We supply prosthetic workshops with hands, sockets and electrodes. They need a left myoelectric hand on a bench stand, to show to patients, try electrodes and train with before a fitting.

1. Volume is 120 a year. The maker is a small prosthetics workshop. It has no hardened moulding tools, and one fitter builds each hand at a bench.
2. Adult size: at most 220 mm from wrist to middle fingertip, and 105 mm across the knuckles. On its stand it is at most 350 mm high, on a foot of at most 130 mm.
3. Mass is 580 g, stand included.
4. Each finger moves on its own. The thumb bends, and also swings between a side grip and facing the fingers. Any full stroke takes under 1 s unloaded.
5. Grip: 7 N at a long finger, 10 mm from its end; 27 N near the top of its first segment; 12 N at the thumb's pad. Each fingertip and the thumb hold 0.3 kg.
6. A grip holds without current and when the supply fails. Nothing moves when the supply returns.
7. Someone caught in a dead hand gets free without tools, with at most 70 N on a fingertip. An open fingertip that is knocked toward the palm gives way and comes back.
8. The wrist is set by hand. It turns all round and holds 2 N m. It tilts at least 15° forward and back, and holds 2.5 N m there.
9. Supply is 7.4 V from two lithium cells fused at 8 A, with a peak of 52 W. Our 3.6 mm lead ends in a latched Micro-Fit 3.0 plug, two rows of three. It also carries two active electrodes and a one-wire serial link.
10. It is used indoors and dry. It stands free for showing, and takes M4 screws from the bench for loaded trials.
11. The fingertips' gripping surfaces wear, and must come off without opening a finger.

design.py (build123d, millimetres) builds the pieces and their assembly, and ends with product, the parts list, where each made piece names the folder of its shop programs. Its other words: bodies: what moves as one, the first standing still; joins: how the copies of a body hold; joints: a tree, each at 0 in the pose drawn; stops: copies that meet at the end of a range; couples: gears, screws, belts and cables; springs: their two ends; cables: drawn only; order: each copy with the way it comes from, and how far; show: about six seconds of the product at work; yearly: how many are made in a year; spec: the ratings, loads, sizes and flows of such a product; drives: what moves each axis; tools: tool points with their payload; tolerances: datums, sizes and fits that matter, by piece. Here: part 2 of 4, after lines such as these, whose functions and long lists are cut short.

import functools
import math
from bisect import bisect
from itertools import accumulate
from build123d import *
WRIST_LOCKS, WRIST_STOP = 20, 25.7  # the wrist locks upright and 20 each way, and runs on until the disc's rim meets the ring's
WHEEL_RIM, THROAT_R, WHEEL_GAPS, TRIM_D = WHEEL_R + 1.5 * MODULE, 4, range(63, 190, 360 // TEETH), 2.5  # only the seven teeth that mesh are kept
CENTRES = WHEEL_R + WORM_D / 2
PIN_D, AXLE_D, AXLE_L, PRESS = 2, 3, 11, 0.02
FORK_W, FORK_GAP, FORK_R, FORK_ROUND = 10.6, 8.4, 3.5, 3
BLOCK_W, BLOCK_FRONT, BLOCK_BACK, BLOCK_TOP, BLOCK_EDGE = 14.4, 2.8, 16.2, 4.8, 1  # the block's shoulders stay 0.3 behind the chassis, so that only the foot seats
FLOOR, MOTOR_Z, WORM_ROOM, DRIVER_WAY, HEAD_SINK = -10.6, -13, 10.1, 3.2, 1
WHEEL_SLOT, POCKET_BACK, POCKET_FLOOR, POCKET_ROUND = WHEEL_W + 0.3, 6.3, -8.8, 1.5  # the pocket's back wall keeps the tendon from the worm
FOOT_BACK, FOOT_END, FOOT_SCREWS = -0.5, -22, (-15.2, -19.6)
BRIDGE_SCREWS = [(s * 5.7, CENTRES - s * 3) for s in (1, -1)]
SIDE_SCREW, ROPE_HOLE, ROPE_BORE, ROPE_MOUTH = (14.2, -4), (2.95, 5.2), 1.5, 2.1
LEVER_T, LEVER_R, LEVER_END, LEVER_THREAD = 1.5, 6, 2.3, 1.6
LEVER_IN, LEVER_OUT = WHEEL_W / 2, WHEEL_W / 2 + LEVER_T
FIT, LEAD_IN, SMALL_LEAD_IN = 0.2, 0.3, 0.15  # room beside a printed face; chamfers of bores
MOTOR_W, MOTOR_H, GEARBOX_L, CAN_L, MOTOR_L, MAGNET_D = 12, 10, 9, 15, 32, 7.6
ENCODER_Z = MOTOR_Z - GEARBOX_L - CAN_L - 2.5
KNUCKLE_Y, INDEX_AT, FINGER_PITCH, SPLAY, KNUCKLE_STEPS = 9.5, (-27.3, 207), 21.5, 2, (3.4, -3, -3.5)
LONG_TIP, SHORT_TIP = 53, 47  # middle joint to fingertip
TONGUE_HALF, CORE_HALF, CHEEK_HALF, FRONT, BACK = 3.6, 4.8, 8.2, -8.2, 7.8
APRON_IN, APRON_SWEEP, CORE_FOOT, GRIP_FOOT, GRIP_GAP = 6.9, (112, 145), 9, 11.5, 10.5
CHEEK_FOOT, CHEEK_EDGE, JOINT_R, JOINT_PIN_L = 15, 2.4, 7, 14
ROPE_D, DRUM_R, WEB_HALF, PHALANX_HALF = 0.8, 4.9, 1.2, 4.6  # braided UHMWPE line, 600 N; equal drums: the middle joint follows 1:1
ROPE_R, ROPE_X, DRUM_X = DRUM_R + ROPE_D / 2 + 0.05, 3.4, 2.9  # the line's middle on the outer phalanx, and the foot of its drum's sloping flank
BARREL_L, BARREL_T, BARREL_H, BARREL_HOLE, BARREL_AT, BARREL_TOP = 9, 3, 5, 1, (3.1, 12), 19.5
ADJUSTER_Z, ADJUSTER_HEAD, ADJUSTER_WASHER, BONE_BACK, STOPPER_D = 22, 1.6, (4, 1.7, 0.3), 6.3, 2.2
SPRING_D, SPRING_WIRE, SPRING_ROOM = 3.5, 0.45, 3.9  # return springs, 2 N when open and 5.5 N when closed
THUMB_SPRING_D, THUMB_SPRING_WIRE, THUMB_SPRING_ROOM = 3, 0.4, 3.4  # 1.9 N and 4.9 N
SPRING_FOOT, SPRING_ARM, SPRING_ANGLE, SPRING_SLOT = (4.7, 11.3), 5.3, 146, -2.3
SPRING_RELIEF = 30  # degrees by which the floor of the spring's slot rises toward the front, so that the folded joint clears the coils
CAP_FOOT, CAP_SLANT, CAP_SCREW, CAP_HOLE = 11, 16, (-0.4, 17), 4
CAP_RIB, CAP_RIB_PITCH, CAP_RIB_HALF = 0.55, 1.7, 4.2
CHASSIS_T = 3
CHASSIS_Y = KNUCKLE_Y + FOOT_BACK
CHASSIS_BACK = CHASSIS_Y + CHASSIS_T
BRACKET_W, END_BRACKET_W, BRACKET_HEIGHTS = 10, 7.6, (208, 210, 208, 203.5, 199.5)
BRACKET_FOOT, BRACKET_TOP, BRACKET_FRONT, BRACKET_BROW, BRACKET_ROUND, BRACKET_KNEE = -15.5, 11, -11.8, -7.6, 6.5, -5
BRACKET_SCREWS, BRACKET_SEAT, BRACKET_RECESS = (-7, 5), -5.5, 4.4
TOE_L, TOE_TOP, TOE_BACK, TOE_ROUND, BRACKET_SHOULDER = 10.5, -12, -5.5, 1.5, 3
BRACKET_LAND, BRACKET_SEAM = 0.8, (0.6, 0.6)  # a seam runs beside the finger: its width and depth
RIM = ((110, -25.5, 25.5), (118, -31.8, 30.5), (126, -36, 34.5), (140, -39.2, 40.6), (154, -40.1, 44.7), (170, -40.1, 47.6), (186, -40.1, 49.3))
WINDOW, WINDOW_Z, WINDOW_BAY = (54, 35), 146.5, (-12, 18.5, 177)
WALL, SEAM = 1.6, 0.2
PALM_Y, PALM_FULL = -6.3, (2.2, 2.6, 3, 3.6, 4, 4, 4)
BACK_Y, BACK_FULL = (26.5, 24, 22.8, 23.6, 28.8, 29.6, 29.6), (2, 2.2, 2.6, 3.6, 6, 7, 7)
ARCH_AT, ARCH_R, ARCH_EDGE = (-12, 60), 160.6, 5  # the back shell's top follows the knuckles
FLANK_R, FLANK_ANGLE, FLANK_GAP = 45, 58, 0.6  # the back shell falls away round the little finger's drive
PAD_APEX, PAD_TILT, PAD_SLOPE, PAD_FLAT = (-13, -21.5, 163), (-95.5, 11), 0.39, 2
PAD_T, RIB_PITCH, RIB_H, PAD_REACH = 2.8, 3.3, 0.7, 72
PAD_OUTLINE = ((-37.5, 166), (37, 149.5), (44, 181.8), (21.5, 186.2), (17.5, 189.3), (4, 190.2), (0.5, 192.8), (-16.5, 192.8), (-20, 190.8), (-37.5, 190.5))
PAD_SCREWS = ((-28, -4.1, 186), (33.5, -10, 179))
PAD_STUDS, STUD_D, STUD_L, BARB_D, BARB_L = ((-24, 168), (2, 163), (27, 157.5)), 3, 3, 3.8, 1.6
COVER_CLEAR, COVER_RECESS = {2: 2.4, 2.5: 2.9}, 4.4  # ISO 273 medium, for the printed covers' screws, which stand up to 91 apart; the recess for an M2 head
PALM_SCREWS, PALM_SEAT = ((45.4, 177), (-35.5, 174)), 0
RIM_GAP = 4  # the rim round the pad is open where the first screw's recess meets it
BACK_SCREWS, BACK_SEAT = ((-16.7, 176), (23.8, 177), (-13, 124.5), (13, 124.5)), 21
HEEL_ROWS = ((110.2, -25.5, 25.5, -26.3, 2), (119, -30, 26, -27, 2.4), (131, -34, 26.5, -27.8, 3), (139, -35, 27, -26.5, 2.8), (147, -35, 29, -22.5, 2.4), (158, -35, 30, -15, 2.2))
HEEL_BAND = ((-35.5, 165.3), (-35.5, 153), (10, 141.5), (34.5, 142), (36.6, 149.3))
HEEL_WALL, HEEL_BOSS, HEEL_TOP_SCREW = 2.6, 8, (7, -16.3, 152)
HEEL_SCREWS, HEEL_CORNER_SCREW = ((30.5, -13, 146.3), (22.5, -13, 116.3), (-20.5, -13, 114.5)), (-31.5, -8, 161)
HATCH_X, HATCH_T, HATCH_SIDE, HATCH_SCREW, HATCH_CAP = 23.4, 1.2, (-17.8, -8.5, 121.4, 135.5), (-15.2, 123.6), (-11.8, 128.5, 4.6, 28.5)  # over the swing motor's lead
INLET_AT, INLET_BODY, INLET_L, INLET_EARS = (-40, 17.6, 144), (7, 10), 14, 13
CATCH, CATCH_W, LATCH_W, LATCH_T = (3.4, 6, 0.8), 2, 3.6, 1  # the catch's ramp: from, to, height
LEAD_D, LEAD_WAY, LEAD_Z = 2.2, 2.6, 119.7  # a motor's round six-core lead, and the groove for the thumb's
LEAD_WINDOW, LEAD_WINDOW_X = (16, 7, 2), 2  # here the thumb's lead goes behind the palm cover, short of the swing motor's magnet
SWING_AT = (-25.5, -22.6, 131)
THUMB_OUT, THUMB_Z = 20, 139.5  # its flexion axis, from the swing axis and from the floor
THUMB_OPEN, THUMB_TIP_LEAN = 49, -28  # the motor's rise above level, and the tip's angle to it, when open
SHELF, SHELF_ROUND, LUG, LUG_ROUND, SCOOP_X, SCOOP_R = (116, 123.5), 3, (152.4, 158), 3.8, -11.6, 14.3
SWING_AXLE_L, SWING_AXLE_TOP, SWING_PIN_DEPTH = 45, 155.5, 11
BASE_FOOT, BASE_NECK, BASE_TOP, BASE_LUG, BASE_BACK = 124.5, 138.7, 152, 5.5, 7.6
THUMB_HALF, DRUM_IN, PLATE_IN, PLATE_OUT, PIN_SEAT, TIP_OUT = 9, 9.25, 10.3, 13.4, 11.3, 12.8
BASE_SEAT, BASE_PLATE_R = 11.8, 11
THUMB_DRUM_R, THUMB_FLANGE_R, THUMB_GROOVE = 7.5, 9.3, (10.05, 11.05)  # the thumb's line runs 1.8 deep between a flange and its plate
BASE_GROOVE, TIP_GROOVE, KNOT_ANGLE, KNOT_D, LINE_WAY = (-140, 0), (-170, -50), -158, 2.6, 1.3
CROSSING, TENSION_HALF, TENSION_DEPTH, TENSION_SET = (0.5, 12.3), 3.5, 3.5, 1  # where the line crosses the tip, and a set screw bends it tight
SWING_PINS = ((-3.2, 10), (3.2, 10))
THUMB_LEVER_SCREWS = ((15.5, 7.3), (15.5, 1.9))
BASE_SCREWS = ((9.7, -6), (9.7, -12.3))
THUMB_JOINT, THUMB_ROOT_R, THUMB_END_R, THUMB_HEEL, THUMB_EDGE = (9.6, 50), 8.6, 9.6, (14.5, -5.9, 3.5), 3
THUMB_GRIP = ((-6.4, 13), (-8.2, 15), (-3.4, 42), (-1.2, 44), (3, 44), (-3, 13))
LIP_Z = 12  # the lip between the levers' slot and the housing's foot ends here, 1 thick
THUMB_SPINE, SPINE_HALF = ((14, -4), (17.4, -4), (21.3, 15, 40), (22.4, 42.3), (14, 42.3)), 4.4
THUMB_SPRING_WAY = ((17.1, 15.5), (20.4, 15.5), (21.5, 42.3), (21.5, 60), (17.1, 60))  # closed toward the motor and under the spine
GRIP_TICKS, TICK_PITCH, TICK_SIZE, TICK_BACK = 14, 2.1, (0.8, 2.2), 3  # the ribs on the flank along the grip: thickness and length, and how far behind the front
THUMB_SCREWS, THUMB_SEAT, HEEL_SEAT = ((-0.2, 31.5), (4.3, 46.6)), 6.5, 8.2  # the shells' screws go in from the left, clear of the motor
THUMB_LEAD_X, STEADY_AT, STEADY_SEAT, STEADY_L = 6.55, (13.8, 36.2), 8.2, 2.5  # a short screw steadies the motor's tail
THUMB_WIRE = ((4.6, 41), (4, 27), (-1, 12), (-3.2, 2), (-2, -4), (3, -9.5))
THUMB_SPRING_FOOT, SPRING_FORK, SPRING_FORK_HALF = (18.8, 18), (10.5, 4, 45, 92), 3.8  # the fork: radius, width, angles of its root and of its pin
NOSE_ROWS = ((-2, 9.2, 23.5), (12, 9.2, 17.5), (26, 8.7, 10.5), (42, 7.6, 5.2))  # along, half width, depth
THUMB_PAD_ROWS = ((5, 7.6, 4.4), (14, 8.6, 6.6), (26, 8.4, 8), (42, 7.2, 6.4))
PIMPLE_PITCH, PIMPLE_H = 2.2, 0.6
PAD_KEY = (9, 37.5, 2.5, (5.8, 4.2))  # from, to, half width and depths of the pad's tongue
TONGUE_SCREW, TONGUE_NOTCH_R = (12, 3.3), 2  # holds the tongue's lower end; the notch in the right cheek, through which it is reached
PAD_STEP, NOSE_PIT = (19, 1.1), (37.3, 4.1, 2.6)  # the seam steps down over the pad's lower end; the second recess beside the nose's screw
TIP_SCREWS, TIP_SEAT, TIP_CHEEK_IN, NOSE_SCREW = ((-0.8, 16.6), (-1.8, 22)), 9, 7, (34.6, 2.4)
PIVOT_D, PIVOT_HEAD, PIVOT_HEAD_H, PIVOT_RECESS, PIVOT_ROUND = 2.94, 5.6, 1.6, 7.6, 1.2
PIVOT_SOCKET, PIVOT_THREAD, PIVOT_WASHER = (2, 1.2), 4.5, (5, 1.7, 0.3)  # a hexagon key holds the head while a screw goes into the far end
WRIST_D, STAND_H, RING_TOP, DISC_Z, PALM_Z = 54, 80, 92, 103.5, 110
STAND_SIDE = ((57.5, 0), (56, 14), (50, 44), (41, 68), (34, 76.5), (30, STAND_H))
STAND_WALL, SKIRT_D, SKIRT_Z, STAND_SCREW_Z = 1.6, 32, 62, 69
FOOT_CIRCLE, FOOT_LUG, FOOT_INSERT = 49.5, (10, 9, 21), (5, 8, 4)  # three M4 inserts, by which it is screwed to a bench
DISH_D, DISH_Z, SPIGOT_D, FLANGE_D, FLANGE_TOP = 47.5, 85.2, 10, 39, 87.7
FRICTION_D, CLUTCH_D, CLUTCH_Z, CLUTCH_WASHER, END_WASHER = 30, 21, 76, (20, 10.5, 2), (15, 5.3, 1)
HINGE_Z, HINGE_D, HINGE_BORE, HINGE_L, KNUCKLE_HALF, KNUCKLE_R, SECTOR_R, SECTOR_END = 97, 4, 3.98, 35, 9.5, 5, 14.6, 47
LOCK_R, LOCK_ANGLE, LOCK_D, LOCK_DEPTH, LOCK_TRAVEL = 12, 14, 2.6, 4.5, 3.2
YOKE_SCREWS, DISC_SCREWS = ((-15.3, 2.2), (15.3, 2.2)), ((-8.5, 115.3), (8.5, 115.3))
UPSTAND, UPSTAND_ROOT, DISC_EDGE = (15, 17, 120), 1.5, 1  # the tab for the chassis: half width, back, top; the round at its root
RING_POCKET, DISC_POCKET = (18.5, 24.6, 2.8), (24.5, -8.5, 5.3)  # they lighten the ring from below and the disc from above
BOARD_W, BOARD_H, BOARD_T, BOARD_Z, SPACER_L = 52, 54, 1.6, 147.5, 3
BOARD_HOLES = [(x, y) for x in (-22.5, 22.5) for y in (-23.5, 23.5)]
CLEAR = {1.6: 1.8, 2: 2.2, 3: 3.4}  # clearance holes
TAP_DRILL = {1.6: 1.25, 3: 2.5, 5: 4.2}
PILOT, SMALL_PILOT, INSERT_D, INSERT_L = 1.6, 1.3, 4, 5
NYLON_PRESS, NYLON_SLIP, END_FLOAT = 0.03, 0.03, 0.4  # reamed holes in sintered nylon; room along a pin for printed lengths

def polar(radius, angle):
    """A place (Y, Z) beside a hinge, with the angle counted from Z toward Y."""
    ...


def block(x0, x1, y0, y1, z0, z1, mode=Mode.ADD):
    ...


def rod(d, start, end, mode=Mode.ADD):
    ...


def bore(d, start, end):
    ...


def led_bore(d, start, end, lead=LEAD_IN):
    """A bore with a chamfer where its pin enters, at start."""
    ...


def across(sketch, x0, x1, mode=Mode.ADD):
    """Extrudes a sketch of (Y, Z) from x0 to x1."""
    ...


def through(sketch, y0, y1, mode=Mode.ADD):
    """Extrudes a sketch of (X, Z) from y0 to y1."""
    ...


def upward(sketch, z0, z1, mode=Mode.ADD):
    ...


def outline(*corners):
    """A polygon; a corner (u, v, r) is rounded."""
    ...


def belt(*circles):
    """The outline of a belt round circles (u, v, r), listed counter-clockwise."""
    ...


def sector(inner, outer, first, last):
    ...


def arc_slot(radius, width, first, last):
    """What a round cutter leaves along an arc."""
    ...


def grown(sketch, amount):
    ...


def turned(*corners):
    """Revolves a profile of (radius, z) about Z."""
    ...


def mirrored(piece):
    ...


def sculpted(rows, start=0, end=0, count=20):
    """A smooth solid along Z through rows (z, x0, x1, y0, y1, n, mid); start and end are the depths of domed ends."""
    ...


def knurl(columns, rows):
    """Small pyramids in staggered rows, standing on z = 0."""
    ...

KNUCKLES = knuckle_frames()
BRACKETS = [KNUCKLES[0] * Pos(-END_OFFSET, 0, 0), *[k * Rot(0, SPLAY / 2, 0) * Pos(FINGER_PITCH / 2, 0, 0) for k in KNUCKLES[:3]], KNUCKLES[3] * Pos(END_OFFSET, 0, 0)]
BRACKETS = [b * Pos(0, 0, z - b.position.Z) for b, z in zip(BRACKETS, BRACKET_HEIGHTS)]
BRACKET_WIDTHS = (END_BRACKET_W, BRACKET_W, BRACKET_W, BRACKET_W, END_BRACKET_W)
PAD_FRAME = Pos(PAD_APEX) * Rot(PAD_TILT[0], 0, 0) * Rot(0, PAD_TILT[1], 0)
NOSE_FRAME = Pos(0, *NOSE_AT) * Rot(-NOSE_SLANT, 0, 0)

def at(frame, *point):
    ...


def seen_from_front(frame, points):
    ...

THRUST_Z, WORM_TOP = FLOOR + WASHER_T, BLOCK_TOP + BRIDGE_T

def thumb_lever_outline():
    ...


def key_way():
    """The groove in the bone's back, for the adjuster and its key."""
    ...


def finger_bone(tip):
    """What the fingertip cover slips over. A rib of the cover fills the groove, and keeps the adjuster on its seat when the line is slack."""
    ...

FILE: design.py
def make_outer_phalanx(tip=LONG_TIP):
    y, bend, slot = BARREL_AT[0], ROPE_R + BARREL_AT[0], ROPE_D / 2 + 0.15
    knee = SPRING_SLOT * math.tan(math.radians(SPRING_RELIEF / 2))
    rise = (JOINT_R + knee) * math.tan(math.radians(SPRING_RELIEF))
    with BuildPart() as flanks:  # they slope as the strands come in from the eyelet
        for side in (-1, 1):
            revolve(Plane.XZ * outline(*[(side * x, r) for x, r in ((DRUM_X, DRUM_R), (PHALANX_HALF, DRUM_R), (PHALANX_HALF, JOINT_R + 2), (WEB_HALF, JOINT_R + 2), (WEB_HALF, JOINT_R))]), Axis.X, 170)
        block(-PHALANX_HALF, PHALANX_HALF, -2 * JOINT_R, 0, SPRING_SLOT, ROPE_R + 1, Mode.INTERSECT)
    with BuildPart() as part:
        add(finger_bone(tip))
        across(belt((0, 0, JOINT_R), (0.3, JOINT_R + 1, 5.8)), -PHALANX_HALF, PHALANX_HALF)
        add(flanks.part, mode=Mode.SUBTRACT)
        for side in (-1, 1):
            across(sector(DRUM_R, JOINT_R + 2.5, -170, 0), side * DRUM_X, side * PHALANX_HALF, Mode.SUBTRACT)  # leaves the tendon's drum
            across(Pos(0, bend) * sector(y - slot, y + slot, 90, 180), side * DRUM_X, side * PHALANX_HALF, Mode.SUBTRACT)  # leads it on to the adjuster
        across(outline((JOINT_R, -JOINT_R), (JOINT_R, SPRING_SLOT), (knee, SPRING_SLOT, -SPRING_SLOT), (-JOINT_R, SPRING_SLOT + rise), (-JOINT_R, -JOINT_R)), -SPRING_ROOM / 2, SPRING_ROOM / 2, Mode.SUBTRACT)
        across(sector(DRUM_R, JOINT_R + 1, -170, -90) & outline((-2 * JOINT_R, SPRING_SLOT), (0, SPRING_SLOT), (0, -2 * JOINT_R)), -DRUM_X, DRUM_X, Mode.SUBTRACT)
        deep = BARREL_T / 2 + FIT
        across(outline((y - deep, bend, 0.6), (y + deep, bend, 0.6), (y + deep, BARREL_TOP, 0.6), (y - deep, BARREL_TOP, 0.6)), -PHALANX_HALF, PHALANX_HALF, Mode.SUBTRACT)
        bore(CLEAR[1.6], (0, y, BARREL_TOP), (0, y, ADJUSTER_Z))
        upward(key_way(), ADJUSTER_Z, tip, Mode.SUBTRACT)
        led_bore(AXLE_D + 0.2, (PHALANX_HALF, 0, 0), (-PHALANX_HALF, 0, 0))
        bore(PIN_D - NYLON_PRESS, (-PHALANX_HALF, *polar(SPRING_ARM, SPRING_ANGLE)), (PHALANX_HALF, *polar(SPRING_ARM, SPRING_ANGLE)))
        bore(PILOT, (-PHALANX_HALF, *CAP_SCREW), (PHALANX_HALF, *CAP_SCREW))
    return part.part


def make_tendon_barrel():
    """Each end of the tendon passes through it and ends in a stopper knot, whose tail is melted to a bead. A screw draws it up the phalanx: 3.8 mm, or 41 degrees of the joint."""
    half = BARREL_H / 2
    with BuildPart() as part:
        Box(BARREL_L, BARREL_T, BARREL_H)
        bore(1.6, (0, 0, -half), (0, 0, half))  # M1.6
        for side in (-1, 1):
            led_bore(BARREL_HOLE, (side * ROPE_X, 0, half), (side * ROPE_X, 0, -half), SMALL_LEAD_IN)
    return part.part


CAP_MOUTH = Plane(origin=(0, 0, CAP_FOOT), x_dir=(1, 0, 0), z_dir=(0, *polar(1, CAP_SLANT)))


@functools.cache
def fingertip_skin(tip):
    front = -8
    rows = [(5, -7.8, 7.8, front, 8.3, 3.4, 0.1), (20, -7.6, 7.6, front, 7.6, 3.4, -0.2), (tip - 19, -7.3, 7.3, front, 5.4, 3.2, -1.3), (tip, -6.8, 6.8, front, 2.2, 3, -2.9)]
    with BuildPart() as part:
        add(sculpted(rows, end=7.5, count=24))
        split(bisect_by=CAP_MOUTH)
        with Locations(*[(0, front + 0.2, CAP_FOOT + 4.5 + k * CAP_RIB_PITCH) for k in range(int((tip - CAP_FOOT - 11) / CAP_RIB_PITCH))]):
            Cylinder(CAP_RIB, 2 * CAP_RIB_HALF, rotation=(0, 90, 0))
    return part.part


def make_fingertip(tip=LONG_TIP):
    with BuildPart() as part:
        add(fingertip_skin(tip))
        add(finger_bone(tip), mode=Mode.SUBTRACT)
        bore(CAP_HOLE, (-10, *CAP_SCREW), (10, *CAP_SCREW))  # the screw heads key it on
    return part.part


# ================================================================ knuckle brackets, chassis
def bracket_side(beyond=0):
    """beyond: how far it runs on past its back and its foot."""
    back, foot = FOOT_BACK + beyond, BRACKET_FOOT - beyond
    return outline((back, foot), (back, BRACKET_TOP), (BRACKET_BROW, BRACKET_TOP, BRACKET_ROUND), (BRACKET_FRONT, BRACKET_KNEE, 20), (BRACKET_FRONT, foot))


def seam_floor():
    return grown(bracket_side(2), -BRACKET_SEAM[1])


def make_knuckle_bracket(width=BRACKET_W, toe=TOE_L, outer=0):
    """outer: the side, -1 or 1, on which it ends the row and is rounded."""
    side, end = width / 2, width / 2 + toe
    with BuildPart() as part:
        across(bracket_side(), -side, end)
        if outer:
            rim = part.faces().sort_by(Axis.X)[0 if outer < 0 else -1].edges()
            fillet([e for e in rim if e.center().Y < FOOT_BACK - 0.1 and e.center().Z > BRACKET_FOOT + 0.1], BRACKET_SHOULDER)
        if toe:  # the toe closes the gap under the finger
            through(outline((side, TOE_TOP, TOE_ROUND), (end, TOE_TOP), (end, BRACKET_TOP), (side, BRACKET_TOP)), BRACKET_FRONT, 0, Mode.SUBTRACT)
            upward(outline((side, TOE_BACK, TOE_ROUND), (end, TOE_BACK), (end, 0), (side, 0)), BRACKET_FOOT, BRACKET_TOP, Mode.SUBTRACT)
            across(grown(bracket_side(), 0.5) - seam_floor(), side - BRACKET_LAND - BRACKET_SEAM[0], side - BRACKET_LAND, Mode.SUBTRACT)
        for z in BRACKET_SCREWS:
            bore(CLEAR[2], (0, BRACKET_FRONT, z), (0, FOOT_BACK, z))
            bore(BRACKET_RECESS, (0, BRACKET_FRONT, z), (0, BRACKET_SEAT, z))
    return part.part


def make_index_bracket():
    return make_knuckle_bracket(END_BRACKET_W, TOE_L, -1)


def make_little_bracket():
    return make_knuckle_bracket(END_BRACKET_W, 0, 1)


CHASSIS_M2 = [*[p for b in BRACKETS for p in seen_from_front(b, [(0, z) for z in BRACKET_SCREWS])], *[p for k in KNUCKLES for p in seen_from_front(k, [(0, z) for z in FOOT_SCREWS])],
              *[(x, BOARD_Z + y) for x, y in BOARD_HOLES], *PALM_SCREWS, *BACK_SCREWS]
CHASSIS_M25 = [(x, z) for x, _, z in (*HEEL_SCREWS, HEEL_CORNER_SCREW)]


def make_chassis():
    """Lies flat: its Y is the hand's z."""
    left, right = [(r[1], r[0]) for r in RIM], [(r[2], r[0]) for r in RIM]
    comb = []
    for k, (bracket, width) in enumerate(zip(BRACKETS, BRACKET_WIDTHS)):
        low = BRACKET_TOP - BRACKET_SHOULDER * 0.6
        corners = [(-width / 2, low), (-width / 2 + BRACKET_SHOULDER * 0.6, BRACKET_TOP)] if k == 0 else [(-width / 2, BRACKET_TOP)]
        corners += [(width / 2 - BRACKET_SHOULDER * 0.6, BRACKET_TOP), (width / 2, low)] if k == len(KNUCKLES) else [(width / 2, BRACKET_TOP)]
        comb += seen_from_front(bracket, corners)
        if k < len(KNUCKLES):
            half = AXLE_L / 2 + 0.1
            comb += seen_from_front(KNUCKLES[k], [(-half, 0), (-half, MOTOR_Z), (half, MOTOR_Z), (half, 0)])
    with BuildPart() as part:
        with BuildSketch():
            with BuildLine():
                for k in (0, 2):
                    ThreePointArc(*left[k:k + 3])
                for k in (0, 2, 4):
                    ThreePointArc(*right[k:k + 3])
                foot, notch, high = RIM[0][0], UPSTAND[0] + UPSTAND_ROOT + FIT, UPSTAND_ROOT + FIT  # it stands astride the round at the tab's root
                Polyline(left[0], (-notch, foot), (high - notch, foot + high), (notch - high, foot + high), (notch, foot), right[0])
                Polyline(left[4], *comb, right[-1])
            make_face()
            with Locations((0, WINDOW_Z)):
                RectangleRounded(*WINDOW, 3, mode=Mode.SUBTRACT)
            x0, x1, top = WINDOW_BAY
            add(outline((x0, WINDOW_Z), (x1, WINDOW_Z), (x1, top, 5), (x0, top, 5)), mode=Mode.SUBTRACT)
        extrude(amount=CHASSIS_T, dir=(0, 0, 1))
        for places, d in ((CHASSIS_M2, 2), (CHASSIS_M25, 2.5), (DISC_SCREWS, CLEAR[3])):
            with Locations(*places):
                Hole(d / 2)
    return part.part


# ================================================================ covers and pad
def shell_rows(face, depths, fullness, wall, top):
    """Rows of a cover that lies on the chassis' face, or of the room in it."""
    rim = [(RIM[0][0] + SEAM - bool(wall), *RIM[0][1:]), *RIM[1:], (top, RIM[-1][1], RIM[-1][2] + (top - RIM[-1][0]) * math.tan(math.radians(3 * SPLAY)))]
    out = math.copysign(1, depths[0] - face)
    rows = []
    for k, (z, x0, x1) in enumerate(rim):
        y, n = depths[min(k, len(depths) - 1)] - out * wall, fullness[min(k, len(fullness) - 1)]
        inset, mid = SEAM + wall * (1.25 if k < 3 else 1), face - out * bool(wall)
        rows.append((z, x0 + inset, x1 - inset, min(y, mid), max(y, mid), n, mid))
    return rows


def cone_depth(radius):
    return PAD_SLOPE * max(radius - PAD_FLAT, 0)


@functools.cache
def behind_pad(depth):
    """All that lies more than depth behind the mound of the palm pad."""
    with BuildPart() as part:
        turned((0, depth), (PAD_FLAT, depth), (PAD_REACH, depth + cone_depth(PAD_REACH)), (PAD_REACH, 70), (0, 70))
    return PAD_FRAME * part.part


@functools.cache
def pad_outline():
    return outline(*[(*p, 2) if k in (2, 9) else p for k, p in enumerate(PAD_OUTLINE)])


def mound(sketch, depth, y):
    """An outline raised from y to depth behind the pad's face."""
    with BuildPart() as part:
        through(sketch, PAD_APEX[1] - 5, y)
        add(behind_pad(depth), mode=Mode.INTERSECT)
    return part.part


def before_pad(sketch, depth):
    with BuildPart() as part:
        through(sketch, PAD_APEX[1] - 5, CHASSIS_Y)
        add(behind_pad(depth), mode=Mode.SUBTRACT)
    return part.part


def pad_y(x, z, depth):
    """Where the surface at that depth behind the pad's face lies."""
    y = PAD_APEX[1]
    for _ in range(30):
        u, v, w = at(PAD_FRAME.inverse(), x, y, z)
        y += 0.7 * (depth + cone_depth(math.hypot(u, v)) - w)
    return y


def make_palm_pad():
    ribs = [PAD_FLAT + k * RIB_PITCH for k in range(int((PAD_REACH - PAD_FLAT) / RIB_PITCH) + 1)]
    with BuildPart() as ribbed:
        with BuildSketch(Plane.XZ):
            with BuildLine():
                for a, b in zip(ribs, ribs[1:]):
                    ThreePointArc((a, cone_depth(a) + RIB_H), ((a + b) / 2, cone_depth((a + b) / 2)), (b, cone_depth(b) + RIB_H))
                Polyline((ribs[-1], cone_depth(ribs[-1]) + RIB_H), (ribs[-1], cone_depth(ribs[-1]) + PAD_T), (PAD_FLAT, PAD_T), (0, PAD_T), (0, 0), (PAD_FLAT - RIB_H, 0), (PAD_FLAT, RIB_H))
            make_face()
        revolve(axis=Axis.Z)
    with BuildPart() as part:
        add(PAD_FRAME * ribbed.part)
        through(pad_outline(), PAD_APEX[1] - 5, CHASSIS_Y, Mode.INTERSECT)
        for x, z in PAD_STUDS:
            y = pad_y(x, z, PAD_T)
            rod(STUD_D, (x, y - 1, z), (x, y + STUD_L, z))
            with Locations(Plane(origin=(x, y + STUD_L, z), z_dir=(0, 1, 0))):
                Cone(BARB_D / 2, STUD_D / 2 - 0.4, BARB_L, align=(Align.CENTER, Align.CENTER, Align.MIN))
        for x, y, z in PAD_SCREWS:
            bore(CLEAR[2], (x, y, z), (x, y + 5, z))
            bore(4.2, (x, y - 5, z), (x, y, z))
    return part.part


def pad_pocket():
    with BuildSketch() as sketch:
        add(grown(pad_outline(), 0.1))
        with Locations(PALM_SCREWS[0]):
            Rectangle(COVER_RECESS, RIM_GAP, align=(Align.MAX, Align.CENTER))
    return sketch.sketch


def make_palm_cover():
    top = BRACKET_HEIGHTS[1] + BRACKET_FOOT + 2
    with BuildPart() as part:
        add(sculpted(shell_rows(CHASSIS_Y, (PALM_Y + SEAM,), PALM_FULL, 0, top)))
        add(mound(grown(pad_outline(), 1.3) - grown(outline(*HEEL_BAND), SEAM), 1, 3))
        through(outline(*HEEL_BAND), PALM_Y, 3)  # seat of the heel
        add(before_pad(outline((-45, 175), (20, 175), (20, top + 1), (-45, top + 1)), 1), mode=Mode.SUBTRACT)
        add(before_pad(pad_pocket(), PAD_T), mode=Mode.SUBTRACT)
        add(sculpted(shell_rows(CHASSIS_Y, (PALM_Y + SEAM,), PALM_FULL, WALL, top + 1)) & behind_pad(PAD_T + WALL), mode=Mode.SUBTRACT)
        add(mound(outline((-28, 166.5), (33, 153), (38, 178), (16, 185), (-8, 188), (-28, 182)), PAD_T + WALL, 0), mode=Mode.SUBTRACT)
        for k, (bracket, width) in enumerate(zip(BRACKETS, BRACKET_WIDTHS)):  # the top edge steps down with the brackets
            x0, x1, z0 = -width / 2 - (4 if k == 0 else 1), width / 2 + TOE_L + 1, BRACKET_FOOT - SEAM
            through(outline(*seen_from_front(bracket, [(x0, z0), (x1, z0), (x1, BRACKET_TOP), (x0, BRACKET_TOP)])), -15, CHASSIS_BACK, Mode.SUBTRACT)
        for x, z in PALM_SCREWS:
            rod(5, (x, PALM_SEAT, z), (x, CHASSIS_Y, z))
            bore(COVER_CLEAR[2], (x, PALM_SEAT, z), (x, CHASSIS_Y, z))
            bore(COVER_RECESS, (x, -20, z), (x, PALM_SEAT, z))
        for x, _, z in (*HEEL_SCREWS, HEEL_CORNER_SCREW):
            rod(5.6, (x, PALM_Y, z), (x, CHASSIS_Y, z))
            bore(COVER_CLEAR[2.5], (x, PALM_Y, z), (x, CHASSIS_Y, z))
        for x, y, z in PAD_SCREWS:
            rod(5, (x, pad_y(x, z, PAD_T + 1.2), z), (x, y + 7, z))
            bore(PILOT, (x, y, z), (x, y + 7, z))
        x, _, z = HEEL_TOP_SCREW
        rod(6.5, (x, PALM_Y, z), (x, 0.5, z))
        bore(2.3, (x, PALM_Y - 1, z), (x, 0.5, z))
        for x, z in PAD_STUDS:
            bore(STUD_D - 0.2, (x, PAD_APEX[1], z), (x, 0, z))
        through(outline((11, 130, 2), (22, 130, 2), (22, 146, 2), (11, 146, 2)), PALM_Y - 1, 0, Mode.SUBTRACT)  # the swing motor's plug passes here
        with BuildSketch(Plane.XZ):  # and the thumb motor's here
            with Locations((LEAD_WINDOW_X, LEAD_Z)):
                RectangleRounded(*LEAD_WINDOW)
        extrude(amount=1 - PALM_Y, mode=Mode.SUBTRACT)
        for x, y in YOKE_SCREWS:
            bore(6.4, (x, y, PALM_Z), (x, y, PALM_Z + 3))
    return part.part


def hatch_side():
    y0, y1, z0, z1 = HATCH_SIDE
    return outline((y0, z0, 1), (y1, z0, 1), (y1, z1, 1), (y0, z1, 1))


def make_heel_hatch():
    y, z, d, end = HATCH_CAP
    with BuildPart() as part:
        across(hatch_side(), HATCH_X, HATCH_X + HATCH_T)
        rod(d, (HATCH_X, y, z), (end, y, z))
        fillet(part.faces().sort_by(Axis.X)[-1].edges(), 1)
        bore(d - 2, (HATCH_X, y, z), (end - 1, y, z))
        bore(CLEAR[1.6], (HATCH_X, *HATCH_SCREW), (end, *HATCH_SCREW))
    return part.part


def make_heel_cover():
    """Carries the thumb's swing axle and hides its drive."""
    sx, sy, sz = SWING_AT
    rows = [(z, x0, x1, y, PALM_Y, n, PALM_Y) for z, x0, x1, y, n in HEEL_ROWS]
    room = [(z, x0 + HEEL_WALL, x1 - HEEL_WALL, y + HEEL_WALL, PALM_Y + 1, n, PALM_Y + 1) for z, x0, x1, y, n in HEEL_ROWS]
    with BuildPart() as hollow:
        add(sculpted(room, count=14))
        through(outline((SCOOP_X + HEEL_WALL, PALM_Z + HEEL_WALL), (22, PALM_Z + HEEL_WALL), (22, 149), (SCOOP_X + HEEL_WALL, 155)), -40, 0, Mode.INTERSECT)
        for x, _, z in (*HEEL_SCREWS, HEEL_TOP_SCREW):
            bore(HEEL_BOSS, (x, -40, z), (x, 0, z))
        block(SCOOP_X, sx - FOOT_END + 2.5, -40, sy + 2.5, sz - 8, sz + 8, Mode.SUBTRACT)  # stays solid round the drive's foot
    with BuildPart() as part:
        add(sculpted(rows, count=14))
        add(mound(outline(*HEEL_BAND), 0.3, PALM_Y))
        through(outline((-40, 100), (40, 100), (40, HEEL_BAND[4][1] - 0.75), (-40, HEEL_BAND[0][1] + 1)), -40, 0, Mode.INTERSECT)
        with BuildPart() as shelf:
            upward(belt((sx, sy, 8.5), (-8, sy + 4, 9), (sx + 2, PALM_Y - 4.2, 4)), *SHELF)
            fillet(shelf.edges().group_by(Axis.Z)[0], SHELF_ROUND)
        with BuildPart() as lug:
            upward(belt((sx, sy, BASE_LUG), (-13, PALM_Y - 7, 6), (sx + 3, PALM_Y - 4.2, 4)), *LUG)
            fillet(lug.edges().group_by(Axis.Z)[-1], LUG_ROUND)
        for x, y, z in HEEL_SCREWS:
            rod(HEEL_BOSS, (x, y - 3, z), (x, PALM_Y, z))
        upward(outline((-60, -60), (SCOOP_X, -60), (SCOOP_X, sy + SCOOP_R, SCOOP_R - 0.5), (-60, sy + SCOOP_R)), SHELF[1], LUG[0], Mode.SUBTRACT)
        block(-60, sx - 5, -20, 0, SHELF[1], LUG[0], Mode.SUBTRACT)
        add(hollow.part, mode=Mode.SUBTRACT)
        block(-60, 20, sy + BLOCK_FRONT - FIT, 0, SHELF[1], 2 * sz - SHELF[1], Mode.SUBTRACT)  # the drive slides in from the thumb's side
        block(-60, sx - FOOT_END + FIT, sy - FORK_R - 0.1, sy + FOOT_BACK + 0.1, sz - FORK_W / 2 - FIT, sz + FORK_W / 2 + FIT, Mode.SUBTRACT)
        led_bore(AXLE_D - NYLON_PRESS, (sx, sy, SHELF[0]), (sx, sy, SHELF[1]), 0.5)
        led_bore(AXLE_D - NYLON_PRESS, (sx, sy, LUG[0]), (sx, sy, LUG[1] - 1))
        for x, y, z in (*HEEL_SCREWS, HEEL_CORNER_SCREW):
            bore(COVER_CLEAR[2.5], (x, y, z), (x, PALM_Y, z))
            bore(5.4, (x, -40, z), (x, y, z))
        x, y, z = HEEL_TOP_SCREW
        bore(3.1, (x, y, z), (x, PALM_Y, z))
        bore(6, (x, -40, z), (x, y, z))
        across(grown(hatch_side(), FIT), HATCH_X, 40, Mode.SUBTRACT)
        rod(4, (HATCH_X - 4.5, *HATCH_SCREW), (HATCH_X, *HATCH_SCREW))
        bore(SMALL_PILOT, (HATCH_X - 4.5, *HATCH_SCREW), (HATCH_X, *HATCH_SCREW))
        block(HATCH_X - 3, HATCH_X, HATCH_SIDE[0] + 2.5, HATCH_SIDE[1] - 1, HATCH_CAP[1] - 2, HATCH_SIDE[3] - 1.2, Mode.SUBTRACT)
        (x0, y0), (x1, y1), half = *THUMB_LEAD_WAY, LEAD_WAY / 2 + 0.4
        upward(outline((x0 + half, y0 - half), (x1 + half, y1 - half), (x1 + half, 0), (-60, 0), (-60, y0 - half)), LEAD_Z - LEAD_WAY / 2, LEAD_Z + LEAD_WAY / 2, Mode.SUBTRACT)  # the thumb's lead is laid in from outside
        block(-60, SCOOP_X + 2 * HEEL_WALL, PALM_Y - LEAD_WAY, 0, LEAD_Z - LEAD_WAY / 2, SHELF[1], Mode.SUBTRACT)
    return part.part


THUMB_LEAD_WAY = ((-33, -21), (-26.2, -8))  # along the flank of the shelf


def make_back_shell():
    top = ARCH_AT[1] + ARCH_R + 2
    (x, y, z), (deep, high), pod = INLET_AT, INLET_BODY, INLET_EARS / 2 + 2

    def under_arch(wall):
        with BuildPart() as arch:
            turned((0, 0), (ARCH_R - wall, 0), (ARCH_R - wall, max(BACK_Y) + 0.5 - wall, ARCH_EDGE - wall), (0, max(BACK_Y) + 0.5 - wall))
        return Pos(ARCH_AT[0], 0, ARCH_AT[1]) * Rot(-90, 0, 0) * arch.part

    def past_flank(wall):
        with BuildPart() as flank:
            centre = Pos((BLOCK_W - BLOCK_EDGE) / 2, BLOCK_BACK - BLOCK_EDGE / 2) * Pos(polar(FLANK_GAP + WALL - FLANK_R, FLANK_ANGLE))
            upward(centre * sector(FLANK_R - wall, 2 * FLANK_R, FLANK_ANGLE - 32, FLANK_ANGLE + 32), -PALM_Z, 30)
        return KNUCKLES[3] * flank.part

    with BuildPart() as part:
        for wall, mode in ((0, Mode.ADD), (WALL, Mode.SUBTRACT)):
            add((sculpted(shell_rows(CHASSIS_BACK, BACK_Y, BACK_FULL, wall, top + wall), count=24) & under_arch(wall)) - past_flank(wall), mode=mode)
        across(outline((CHASSIS_BACK, z - pod), (y + 6.5, z - pod, 3), (y + 6.5, z + pod, 3), (CHASSIS_BACK, z + pod)), x, x + 10)  # pod for the inlet
        block(x - 1, x + INLET_L + 0.5, CHASSIS_BACK, y + deep / 2 + 0.1, z - high / 2 - 0.1, z + high / 2 + 0.1, Mode.SUBTRACT)
        block(x + 1.9, x + 3.3, CHASSIS_BACK, y + deep / 2 + 0.1, z - INLET_EARS / 2 - 0.1, z + INLET_EARS / 2 + 0.1, Mode.SUBTRACT)
        block(x - 1, x + CATCH[1] + 2.4, y, max(BACK_Y), z - LATCH_W / 2 - 0.6, z + LATCH_W / 2 + 0.6, Mode.SUBTRACT)  # the plug's latch lifts here
        for knuckle in KNUCKLES:
            through(outline(*seen_from_front(knuckle, [(s * (LEVER_OUT + 0.5), z) for s, z in ((-1, 5), (1, 5), (1, 20), (-1, 20))])), CHASSIS_BACK, KNUCKLE_Y + 11, Mode.SUBTRACT)
        for x, z in BACK_SCREWS:
            rod(6.4, (x, CHASSIS_BACK, z), (x, (max(BACK_Y) if z > WINDOW_Z else min(BACK_Y)) - 1.2, z))
            bore(COVER_CLEAR[2], (x, CHASSIS_BACK, z), (x, BACK_SEAT, z))
            bore(COVER_RECESS, (x, BACK_SEAT, z), (x, 40, z))
    return part.part

# ================================================================ thumb
# Base: z as in the hand, origin on the swing axis, the thumb toward -Y. Phalanges: as the fingers.
def make_thumb_base():
    pivot = (-THUMB_OUT, THUMB_Z)
    with BuildPart() as part:
        across(outline((-13, BASE_FOOT), (-BASE_BACK, BASE_FOOT), (-BASE_BACK, BASE_NECK), (-2, BASE_NECK), (-2, BASE_TOP), (-6.8, BASE_TOP), (-10.8, THUMB_Z), (-13, THUMB_Z - 6)), -PLATE_IN, PLATE_IN)
        upward(belt((0, 0, BASE_LUG), (-PLATE_IN + 2, -3, 2), (PLATE_IN - 2, -3, 2)), BASE_NECK, BASE_TOP)
        with BuildSketch(Plane.XY.offset(SWING_AT[2])):  # an apron hides the swing drive's wheel
            add(sector(APRON_IN, -FRONT, 180 - APRON_SWEEP[0], 90))
            add(outline((0, 0), (-FRONT, 0), (-FRONT, -BASE_BACK), (0, -BASE_BACK)))
            Circle(APRON_IN, mode=Mode.SUBTRACT)
        extrude(amount=LEVER_IN - FIT, both=True)
        bore(2 * THUMB_ROOT_R + 0.8, (-PLATE_IN, *pivot), (PLATE_IN, *pivot))
        for side in (-1, 1):
            bore(2 * THUMB_FLANGE_R + 0.6, (side * THUMB_HALF, *pivot), (side * PLATE_IN, *pivot))
        led_bore(AXLE_D + 0.2, (0, 0, BASE_NECK), (0, 0, BASE_TOP))
        for side in (-1, 1):
            across(Pos(pivot) * grown(thumb_lever_outline(), 0.1), side * (LEVER_IN - FIT), side * (LEVER_OUT + FIT / 2), Mode.SUBTRACT)
            block(-5.7, 5.7, -14, 0, SWING_AT[2] + side * (LEVER_IN - FIT), SWING_AT[2] + side * (LEVER_OUT + FIT), Mode.SUBTRACT)
        for x, y in SWING_PINS:
            led_bore(PIN_D + NYLON_SLIP, (x, -y, BASE_FOOT), (x, -y, BASE_FOOT + SWING_PIN_DEPTH + 1.2))
        for y, z in THUMB_LEVER_SCREWS:
            bore(CLEAR[LEVER_THREAD], (-PLATE_IN, y - THUMB_OUT, z + THUMB_Z), (PLATE_IN, y - THUMB_OUT, z + THUMB_Z))
        for y, z in BASE_SCREWS:
            for side in (-1, 1):
                bore(PILOT, (side * 5.3, y - THUMB_OUT, z + THUMB_Z), (side * PLATE_IN, y - THUMB_OUT, z + THUMB_Z))
    return part.part


THUMB_ROPE_X, THUMB_ROPE_R = sum(THUMB_GROOVE) / 2, THUMB_DRUM_R + ROPE_D / 2 + 0.05
THUMB_SPRING_ARM = polar(SPRING_FORK[0], SPRING_FORK[3])
KNOT = polar(THUMB_DRUM_R - 0.3, KNOT_ANGLE)


def make_right_base_plate():
    """About the thumb's flexion axis."""
    corner = 2.4
    back, low, top, neck = THUMB_OUT - 1.5, THUMB_OUT - BASE_BACK, BASE_TOP - THUMB_Z, BASE_NECK - THUMB_Z
    with BuildPart() as part:
        across(outline((-BASE_PLATE_R, BASE_FOOT - THUMB_Z, BASE_PLATE_R + 1), (low, BASE_FOOT - THUMB_Z, corner), (low, neck, 1), (back, neck, corner), (back, top, corner), (-BASE_PLATE_R, top, BASE_PLATE_R + 1)), PLATE_IN, PLATE_OUT)
        fillet(part.faces().sort_by(Axis.X)[-1].edges(), 1.6)
        rod(2 * THUMB_FLANGE_R, (DRUM_IN, 0, 0), (PLATE_IN, 0, 0))
        across(sector(THUMB_DRUM_R, 2 * BASE_PLATE_R, *BASE_GROOVE), *THUMB_GROOVE, Mode.SUBTRACT)
        bore(KNOT_D, (DRUM_IN, *KNOT), (THUMB_GROOVE[1] + 0.6, *KNOT))  # the line ends in a knot
        bore(LINE_WAY, (THUMB_ROPE_X, *KNOT), (THUMB_ROPE_X, *polar(THUMB_ROPE_R + 0.2, BASE_GROOVE[0] + 4)))
        bore(AXLE_D + 0.1, (PIN_SEAT, 0, 0), (DRUM_IN, 0, 0))
        bore(PIVOT_RECESS, (PIN_SEAT, 0, 0), (PLATE_OUT, 0, 0))
        for places, d, head in ((THUMB_LEVER_SCREWS, LEVER_THREAD, 3.4), (BASE_SCREWS, 2, 4.1)):
            for y, z in places:
                bore(CLEAR[d], (PLATE_IN, y, z), (PLATE_OUT, y, z))
                bore(head, (BASE_SEAT, y, z), (PLATE_OUT, y, z))
    return part.part


def make_left_base_plate():
    return mirrored(make_right_base_plate())


@functools.cache
def thumb_half():
    with BuildPart() as part:
        across(belt((0, 0, THUMB_ROOT_R), THUMB_HEEL, (*THUMB_JOINT, THUMB_END_R)), 0, THUMB_HALF)
        fillet(part.faces().sort_by(Axis.X)[-1].edges(), THUMB_EDGE)
        for y, z, r in ((0, 0, THUMB_ROOT_R), (*THUMB_JOINT, THUMB_END_R)):  # flat lands close the gap behind the drums' flanges
            rod(2 * r - 0.4, (0, y, z), (THUMB_HALF, y, z))
        across(outline(*THUMB_GRIP), 0, THUMB_HALF - THUMB_EDGE - 0.4)
        with BuildPart() as spine:
            across(outline(*THUMB_SPINE), 0, SPINE_HALF)
            fillet([e for e in spine.faces().sort_by(Axis.X)[-1].edges() if e.center().Y > BLOCK_BACK + 2 and e.center().Z < THUMB_SPINE[-1][1] - 0.1], 2.4)
        foot, top = Vector(0, *THUMB_GRIP[1]), Vector(0, *THUMB_GRIP[2])
        with Locations(Plane(origin=(foot + top) / 2 + Vector(2.8, 0, 0), x_dir=(1, 0, 0), z_dir=Vector(1, 0, 0).cross(top - foot))):
            add(knurl(3, 20))
        lean, (thick, long) = -math.degrees(math.atan2(*THUMB_JOINT)), TICK_SIZE
        with Locations(*[Rot(lean, 0, 0) * Pos(THUMB_HALF - 0.1, TICK_BACK - THUMB_END_R, THUMB_GRIP[0][1] + k * TICK_PITCH) for k in range(GRIP_TICKS)]):
            Cylinder(thick / 2, long, rotation=(90, 0, 0))
        block(0, BLOCK_W / 2 + 0.1, BLOCK_FRONT - FIT, BLOCK_BACK + 0.1, -BLOCK_TOP - 0.1, -MOTOR_Z + 0.1, Mode.SUBTRACT)
        block(0, BLOCK_W / 2 + 0.1, POCKET_BACK, BLOCK_BACK + FIT, -WORM_TOP - FIT, 0, Mode.SUBTRACT)  # bridge and its screws
        for x, y in BRIDGE_SCREWS:
            upward(belt((0, y, 1.8), (abs(x), y, 1.8)), -WORM_TOP - 1.5, 0, Mode.SUBTRACT)
        block(0, FORK_W / 2 + 0.1, -FORK_R - 0.1, BLOCK_FRONT, -BLOCK_TOP - 0.1, -MOTOR_Z + 0.1, Mode.SUBTRACT)
        block(0, FORK_W / 2 + 0.1, -FORK_R - 0.1, FOOT_BACK + 0.1, 0, -FOOT_END + FIT, Mode.SUBTRACT)
        can, board = GEARBOX_L - MOTOR_Z, -ENCODER_Z - 1
        for z0, z1 in ((0, can + FIT), (board, board + 2.1)):  # gearbox and encoder
            block(0, MOTOR_W / 2 + FIT, CENTRES - MOTOR_H / 2 - FIT, BLOCK_BACK + 0.1, z0, z1, Mode.SUBTRACT)
        with BuildSketch(Plane.XY.offset(can)):
            with Locations((0, CENTRES)):
                Circle(MOTOR_W / 2 + FIT)
                Rectangle(2 * MOTOR_W, MOTOR_H + FIT, mode=Mode.INTERSECT)
        extrude(amount=board - can, mode=Mode.SUBTRACT)
        bore(MAGNET_D + 4 * FIT, (0, CENTRES, board), (0, CENTRES, MOTOR_L - MOTOR_Z + 0.4))
        across(belt((0, 0, WHEEL_RIM + 0.3), (-THUMB_ROOT_R, 0, WHEEL_RIM + 0.3)), 0, LEVER_OUT + 0.3, Mode.SUBTRACT)  # the wheel comes in here
        across(sector(LEVER_R, 22, -215, -21), 0, LEVER_OUT + 0.3, Mode.SUBTRACT)  # the levers swing here
        across(sector(LEVER_R, 9.8, 115, 150), 0, LEVER_OUT + 0.3, Mode.SUBTRACT)  # and their heels here
        block(0, LEVER_OUT + 0.3, -THUMB_ROOT_R, 0, 0, LIP_Z, Mode.SUBTRACT)
        across(outline(*THUMB_SPRING_WAY), 0, THUMB_SPRING_ROOM / 2, Mode.SUBTRACT)
        radius, wide, _, pin = SPRING_FORK
        across(Pos(THUMB_JOINT) * arc_slot(radius, wide + 0.6, 5, pin - THUMB_TIP_LEAN), 0, SPRING_FORK_HALF + 0.3, Mode.SUBTRACT)  # the tip's spring fork swings here
        bore(PIN_D + 0.1, (0, *THUMB_SPRING_FOOT), (3.1, *THUMB_SPRING_FOOT))
        for y, z in ((0, 0), THUMB_JOINT):
            led_bore(AXLE_D + 0.2, (THUMB_HALF, y, z), (0, y, z))
        y, z = SIDE_SCREW[0], -SIDE_SCREW[1]
        bore(CLEAR[1.6], (0, y, z), (THUMB_HALF, y, z))
        bore(3.5, (HEEL_SEAT, y, z), (THUMB_HALF, y, z))
    return part.part


def make_thumb_left_shell():
    floor, foot = THUMB_LEAD_X + LEAD_WAY / 2, FIT - FOOT_END
    with BuildPart() as part:
        add(thumb_half())
        for (y0, z0), (y1, z1) in zip(THUMB_WIRE, THUMB_WIRE[1:]):  # the motor's lead is laid in from the parting face, ahead of the drive
            across(belt((y0, z0, LEAD_WAY / 2), (y1, z1, LEAD_WAY / 2)), 0, floor, Mode.SUBTRACT)
        (_, top), (y, z) = THUMB_WIRE[:2]
        across(outline((y, z), (CENTRES, z), (CENTRES, top), (y, top)), 0, floor, Mode.SUBTRACT)
        across(outline(THUMB_WIRE[2], (FOOT_BACK + LEAD_WAY, foot), (FOOT_BACK, foot)), 0, FORK_W / 2 + 0.1, Mode.SUBTRACT)  # the groove is open to the pocket of the housing's foot
        for y, z in THUMB_SCREWS:
            bore(CLEAR[2], (0, y, z), (THUMB_HALF, y, z))
            bore(4, (THUMB_SEAT, y, z), (PLATE_IN, y, z))
    return part.part


def make_thumb_right_shell():
    with BuildPart() as part:
        add(mirrored(thumb_half()))
        for y, z in THUMB_SCREWS:
            bore(PILOT, (0, y, z), (-7, y, z))
        bore(SMALL_PILOT, (0, *STEADY_AT), (-THUMB_HALF, *STEADY_AT))
        bore(4, (-STEADY_SEAT, *STEADY_AT), (-THUMB_HALF, *STEADY_AT))
    return part.part


def tip_tongue():
    return belt((0, 0, THUMB_END_R + 0.1), (-1.2, 23, 4.1))


def pad_tongue():
    start, end, _, depths = PAD_KEY
    return outline((-1, start), (depths[0], start), (depths[1], end), (-1, end))


def make_thumb_tip():
    half = PAD_KEY[2]
    with BuildPart() as part:
        add(NOSE_FRAME * sculpted([(z, -w, w, 0, d, 3.4, 0) for z, w, d in NOSE_ROWS], end=6))
        block(-10, 10, -20, 20, -20, 6, Mode.SUBTRACT)
        bore(2 * THUMB_END_R + 0.8, (-10, 0, 0), (10, 0, 0))
        across(arc_slot(*SPRING_FORK), -SPRING_FORK_HALF, SPRING_FORK_HALF)  # fork for the spring's hook
        across(sector(5, 14, 72, 112), -THUMB_SPRING_ROOM / 2, THUMB_SPRING_ROOM / 2, Mode.SUBTRACT)
        y, z = CROSSING
        bore(LINE_WAY + 0.3, (-10, y, z), (10, y, z))
        block(-TENSION_HALF, TENSION_HALF, y - TENSION_DEPTH, y, z - LINE_WAY / 2, z + LINE_WAY / 2, Mode.SUBTRACT)
        bore(TAP_DRILL[3], (0, y - TENSION_DEPTH, z), (0, 15, z))  # the set screw forms its own thread, and so stays set
        bore(PIN_D - NYLON_PRESS, (-SPRING_FORK_HALF, *THUMB_SPRING_ARM), (SPRING_FORK_HALF, *THUMB_SPRING_ARM))
        for side in (-1, 1):
            across(grown(tip_tongue(), 0.15), side * TIP_CHEEK_IN, side * 10, Mode.SUBTRACT)
        for y, z in TIP_SCREWS:
            bore(PILOT, (-10, y, z), (10, y, z))
        with BuildPart(mode=Mode.PRIVATE) as key:
            across(pad_tongue(), -half, half)
            block(-10, 10, -1, PAD_STEP[1], THUMB_PAD_ROWS[0][0], PAD_STEP[0])
            for side in (-1, 1):
                block(side * TIP_CHEEK_IN, side * 10, 0, 4, THUMB_PAD_ROWS[0][0], PAD_STEP[0])
            rod(PILOT, (-10, *TONGUE_SCREW[::-1]), (10, *TONGUE_SCREW[::-1]))
            bore_y, bore_z = NOSE_SCREW[::-1]
            rod(PILOT, (-10, bore_y, bore_z), (10, bore_y, bore_z))
            rod(4, (-10, bore_y, bore_z), (-THUMB_SEAT, bore_y, bore_z))
            rod(NOSE_PIT[2], (-10, NOSE_PIT[1], NOSE_PIT[0]), (0.5 - THUMB_SEAT, NOSE_PIT[1], NOSE_PIT[0]))
        add(NOSE_FRAME * key.part, mode=Mode.SUBTRACT)
        across(outline((2.6, 34), (3, 28), (9, 28), (9, 34)), -10, 10, Mode.SUBTRACT)  # the nail's root
    return part.part


@functools.cache
def thumb_pad_skin():
    with BuildPart() as part:
        add(sculpted([(z, -w, w, -h, 0, 2.6, 0) for z, w, h in THUMB_PAD_ROWS], start=3.5, end=7, count=26))
        rays = [Axis(((i - (5 - j % 2) / 2) * PIMPLE_PITCH, -20, 10 + 0.87 * PIMPLE_PITCH * j), (0, 1, 0)) for j in range(15) for i in range(6 - j % 2)]
        with Locations(*[Plane(origin=min((p for p, _ in part.part.find_intersection_points(ray)), key=lambda p: p.Y), z_dir=(0, -1, 0)) for ray in rays]):
            Cone(0.8, 0.35, 2 * PIMPLE_H)
    return part.part


def make_thumb_pad():
    half = PAD_KEY[2]
    with BuildPart() as part:
        add(thumb_pad_skin())
        (start, narrow, _), (end, deep) = THUMB_PAD_ROWS[0], PAD_STEP
        through(outline((0.4 - narrow, start + 1.5, 3), (narrow - 0.4, start + 1.5, 3), (narrow + 0.7, end), (-narrow - 0.7, end)), 0, deep)
        across(pad_tongue(), -half, half)
        for z, y in (TONGUE_SCREW, NOSE_SCREW):
            bore(PIN_D, (-half, y, z), (half, y, z))
    return part.part


def make_left_tip_cheek():
    with BuildPart() as part:
        across(tip_tongue(), TIP_CHEEK_IN, TIP_OUT)
        fillet(part.faces().sort_by(Axis.X)[-1].edges(), 1.2)
        bore(2 * THUMB_END_R + 0.8, (0, 0, 0), (PLATE_IN, 0, 0))
        block(0, PLATE_IN, -12, 12, 0, 7.5, Mode.SUBTRACT)
        rod(2 * THUMB_FLANGE_R, (DRUM_IN, 0, 0), (PLATE_IN, 0, 0))
        across(sector(THUMB_DRUM_R, 2 * THUMB_END_R, *TIP_GROOVE), *THUMB_GROOVE, Mode.SUBTRACT)
        bore(LINE_WAY, (THUMB_ROPE_X, *polar(THUMB_ROPE_R + 0.2, TIP_GROOVE[1] - 4)), (THUMB_ROPE_X, *CROSSING))
        bore(LINE_WAY + 0.5, (TIP_CHEEK_IN, *CROSSING), (TIP_OUT, *CROSSING))
        through(outline((TIP_OUT, 8), (15, 8), (15, 30), (8.6, 30)), -15, 15, Mode.SUBTRACT)  # it thins toward the tip
        bore(AXLE_D + 0.1, (PIN_SEAT, 0, 0), (DRUM_IN, 0, 0))
        bore(PIVOT_RECESS, (PIN_SEAT, 0, 0), (TIP_OUT, 0, 0))
        for y, z in TIP_SCREWS:
            bore(CLEAR[2], (0, y, z), (TIP_OUT, y, z))
            bore(4, (TIP_SEAT, y, z), (TIP_OUT, y, z))
    return part.part


def make_right_tip_cheek():
    _, y, z = at(NOSE_FRAME, 0, *TONGUE_SCREW[::-1])
    with BuildPart() as part:
        add(mirrored(make_left_tip_cheek()))
        across(belt((y - 5, z, TONGUE_NOTCH_R), (y, z, TONGUE_NOTCH_R)), -PLATE_OUT, 0, Mode.SUBTRACT)  # the pad's lower screw is reached here
    return part.part


PIVOT_L = 2 * PIN_SEAT + END_FLOAT


def make_thumb_pivot():
    r, head, (flats, deep) = PIVOT_D / 2, PIVOT_HEAD / 2, PIVOT_SOCKET
    with BuildPart() as part:
        turned((0, -PIVOT_L), (r - 0.1, -PIVOT_L), (r, 0.1 - PIVOT_L), (r, 0), (head, 0), (head, PIVOT_HEAD_H, PIVOT_ROUND), (0, PIVOT_HEAD_H))
        with BuildSketch(Plane.XY.offset(PIVOT_HEAD_H)):
            RegularPolygon(flats / 2, 6, major_radius=False)
        extrude(amount=-deep, mode=Mode.SUBTRACT)
        bore(1.6, (0, 0, -PIVOT_L), (0, 0, PIVOT_THREAD - PIVOT_L))  # M1.6
        bore(TAP_DRILL[1.6], (0, 0, -PIVOT_L), (0, 0, PIVOT_THREAD + 1.2 - PIVOT_L))
    return part.part


# ================================================================ wrist and stand
FOOT_PLACES = [Rot(0, 0, 30 + 120 * k) * Pos(FOOT_CIRCLE, 0, 0) for k in range(3)]


def make_stand():
    socket = SKIRT_D / 2 + FIT
    inside = [(r - STAND_WALL * (1 + 0.2 * (k > 2)), z - 1.2 * (k > 3)) for k, (r, z) in enumerate(STAND_SIDE[:-1])]
    with BuildPart() as part:
        with BuildSketch(Plane.XZ):
            with BuildLine():
                Spline(*STAND_SIDE)
                Spline(*inside)
                Line(STAND_SIDE[0], inside[0])
                Polyline(STAND_SIDE[-1], (socket + 0.8, STAND_H), (socket, STAND_H - 0.8), (socket, SKIRT_Z), (socket + 3, SKIRT_Z), (socket + 3, inside[-1][1]), inside[-1])
            make_face()
        revolve(axis=Axis.Z)
        wide, high, gusset = FOOT_LUG
        with BuildPart(mode=Mode.PRIVATE) as lug:
            through(outline((-wide / 2, 0), (7, 0), (6.2, high), (4.5, gusset), (-wide / 2, high)), -wide / 2, wide / 2)
            bore(FOOT_INSERT[0], (0, 0, 0), (0, 0, high))
        with Locations(*FOOT_PLACES):
            add(lug.part)
        bore(CLEAR[3], (-socket + 1, 0, STAND_SCREW_Z), (-socket - 4, 0, STAND_SCREW_Z))
        bore(6.4, (-socket - 2.8, 0, STAND_SCREW_Z), (-60, 0, STAND_SCREW_Z))
    return part.part


def make_wrist_ring():
    r, bore_r, room = WRIST_D / 2, (SPIGOT_D + NYLON_SLIP) / 2, CLUTCH_D / 2
    with BuildPart() as part:
        turned((bore_r, CLUTCH_Z), (room, CLUTCH_Z), (room, SKIRT_Z), (SKIRT_D / 2 - 0.8, SKIRT_Z), (SKIRT_D / 2, SKIRT_Z + 0.8), (SKIRT_D / 2, STAND_H), (r, STAND_H), (r, RING_TOP - 6), (r - 1, RING_TOP, 1),
               (DISH_D / 2, RING_TOP), (DISH_D / 2, DISH_Z), (FRICTION_D / 2, DISH_Z), (FRICTION_D / 2, DISH_Z - 1), (bore_r, DISH_Z - 1))
        for angle in range(0, 360, 60):
            upward(sector(*RING_POCKET[:2], angle + 3, angle + 57), STAND_H, STAND_H + RING_POCKET[2], Mode.SUBTRACT)
        bore(INSERT_D, (-SKIRT_D / 2, 0, STAND_SCREW_Z), (-room + 1, 0, STAND_SCREW_Z))
        with Locations(Rot(0, 0, 200) * Pos(r - 1, 0, RING_TOP - 2.6)):
            Sphere(2.5, rotation=(0, 90, 0))  # the nub on its rim
    return part.part


def knuckle_side():
    """The hinge's knuckle on top of the spigot, with the sector for the lock."""
    end = polar(SECTOR_R, 90 - SECTOR_END)
    touch = 90 - SECTOR_END - math.degrees(math.acos(KNUCKLE_R / SECTOR_R))
    with BuildSketch() as sketch:
        with BuildLine():
            Polyline((-KNUCKLE_R, 0), (-KNUCKLE_R, FLANGE_TOP - HINGE_Z), (SECTOR_R, FLANGE_TOP - HINGE_Z), (SECTOR_R, 0))
            ThreePointArc((SECTOR_R, 0), polar(SECTOR_R, 60), end)
            Line(end, polar(KNUCKLE_R, touch))
            ThreePointArc(polar(KNUCKLE_R, touch), polar(KNUCKLE_R, -60), (-KNUCKLE_R, 0))
        make_face()
    return Pos(0, HINGE_Z) * sketch.sketch


LOCK_HOLES = [(polar(LOCK_R, 90 - a)[0], HINGE_Z + polar(LOCK_R, 90 - a)[1]) for a in (LOCK_ANGLE - WRIST_LOCKS, LOCK_ANGLE, LOCK_ANGLE + WRIST_LOCKS)]
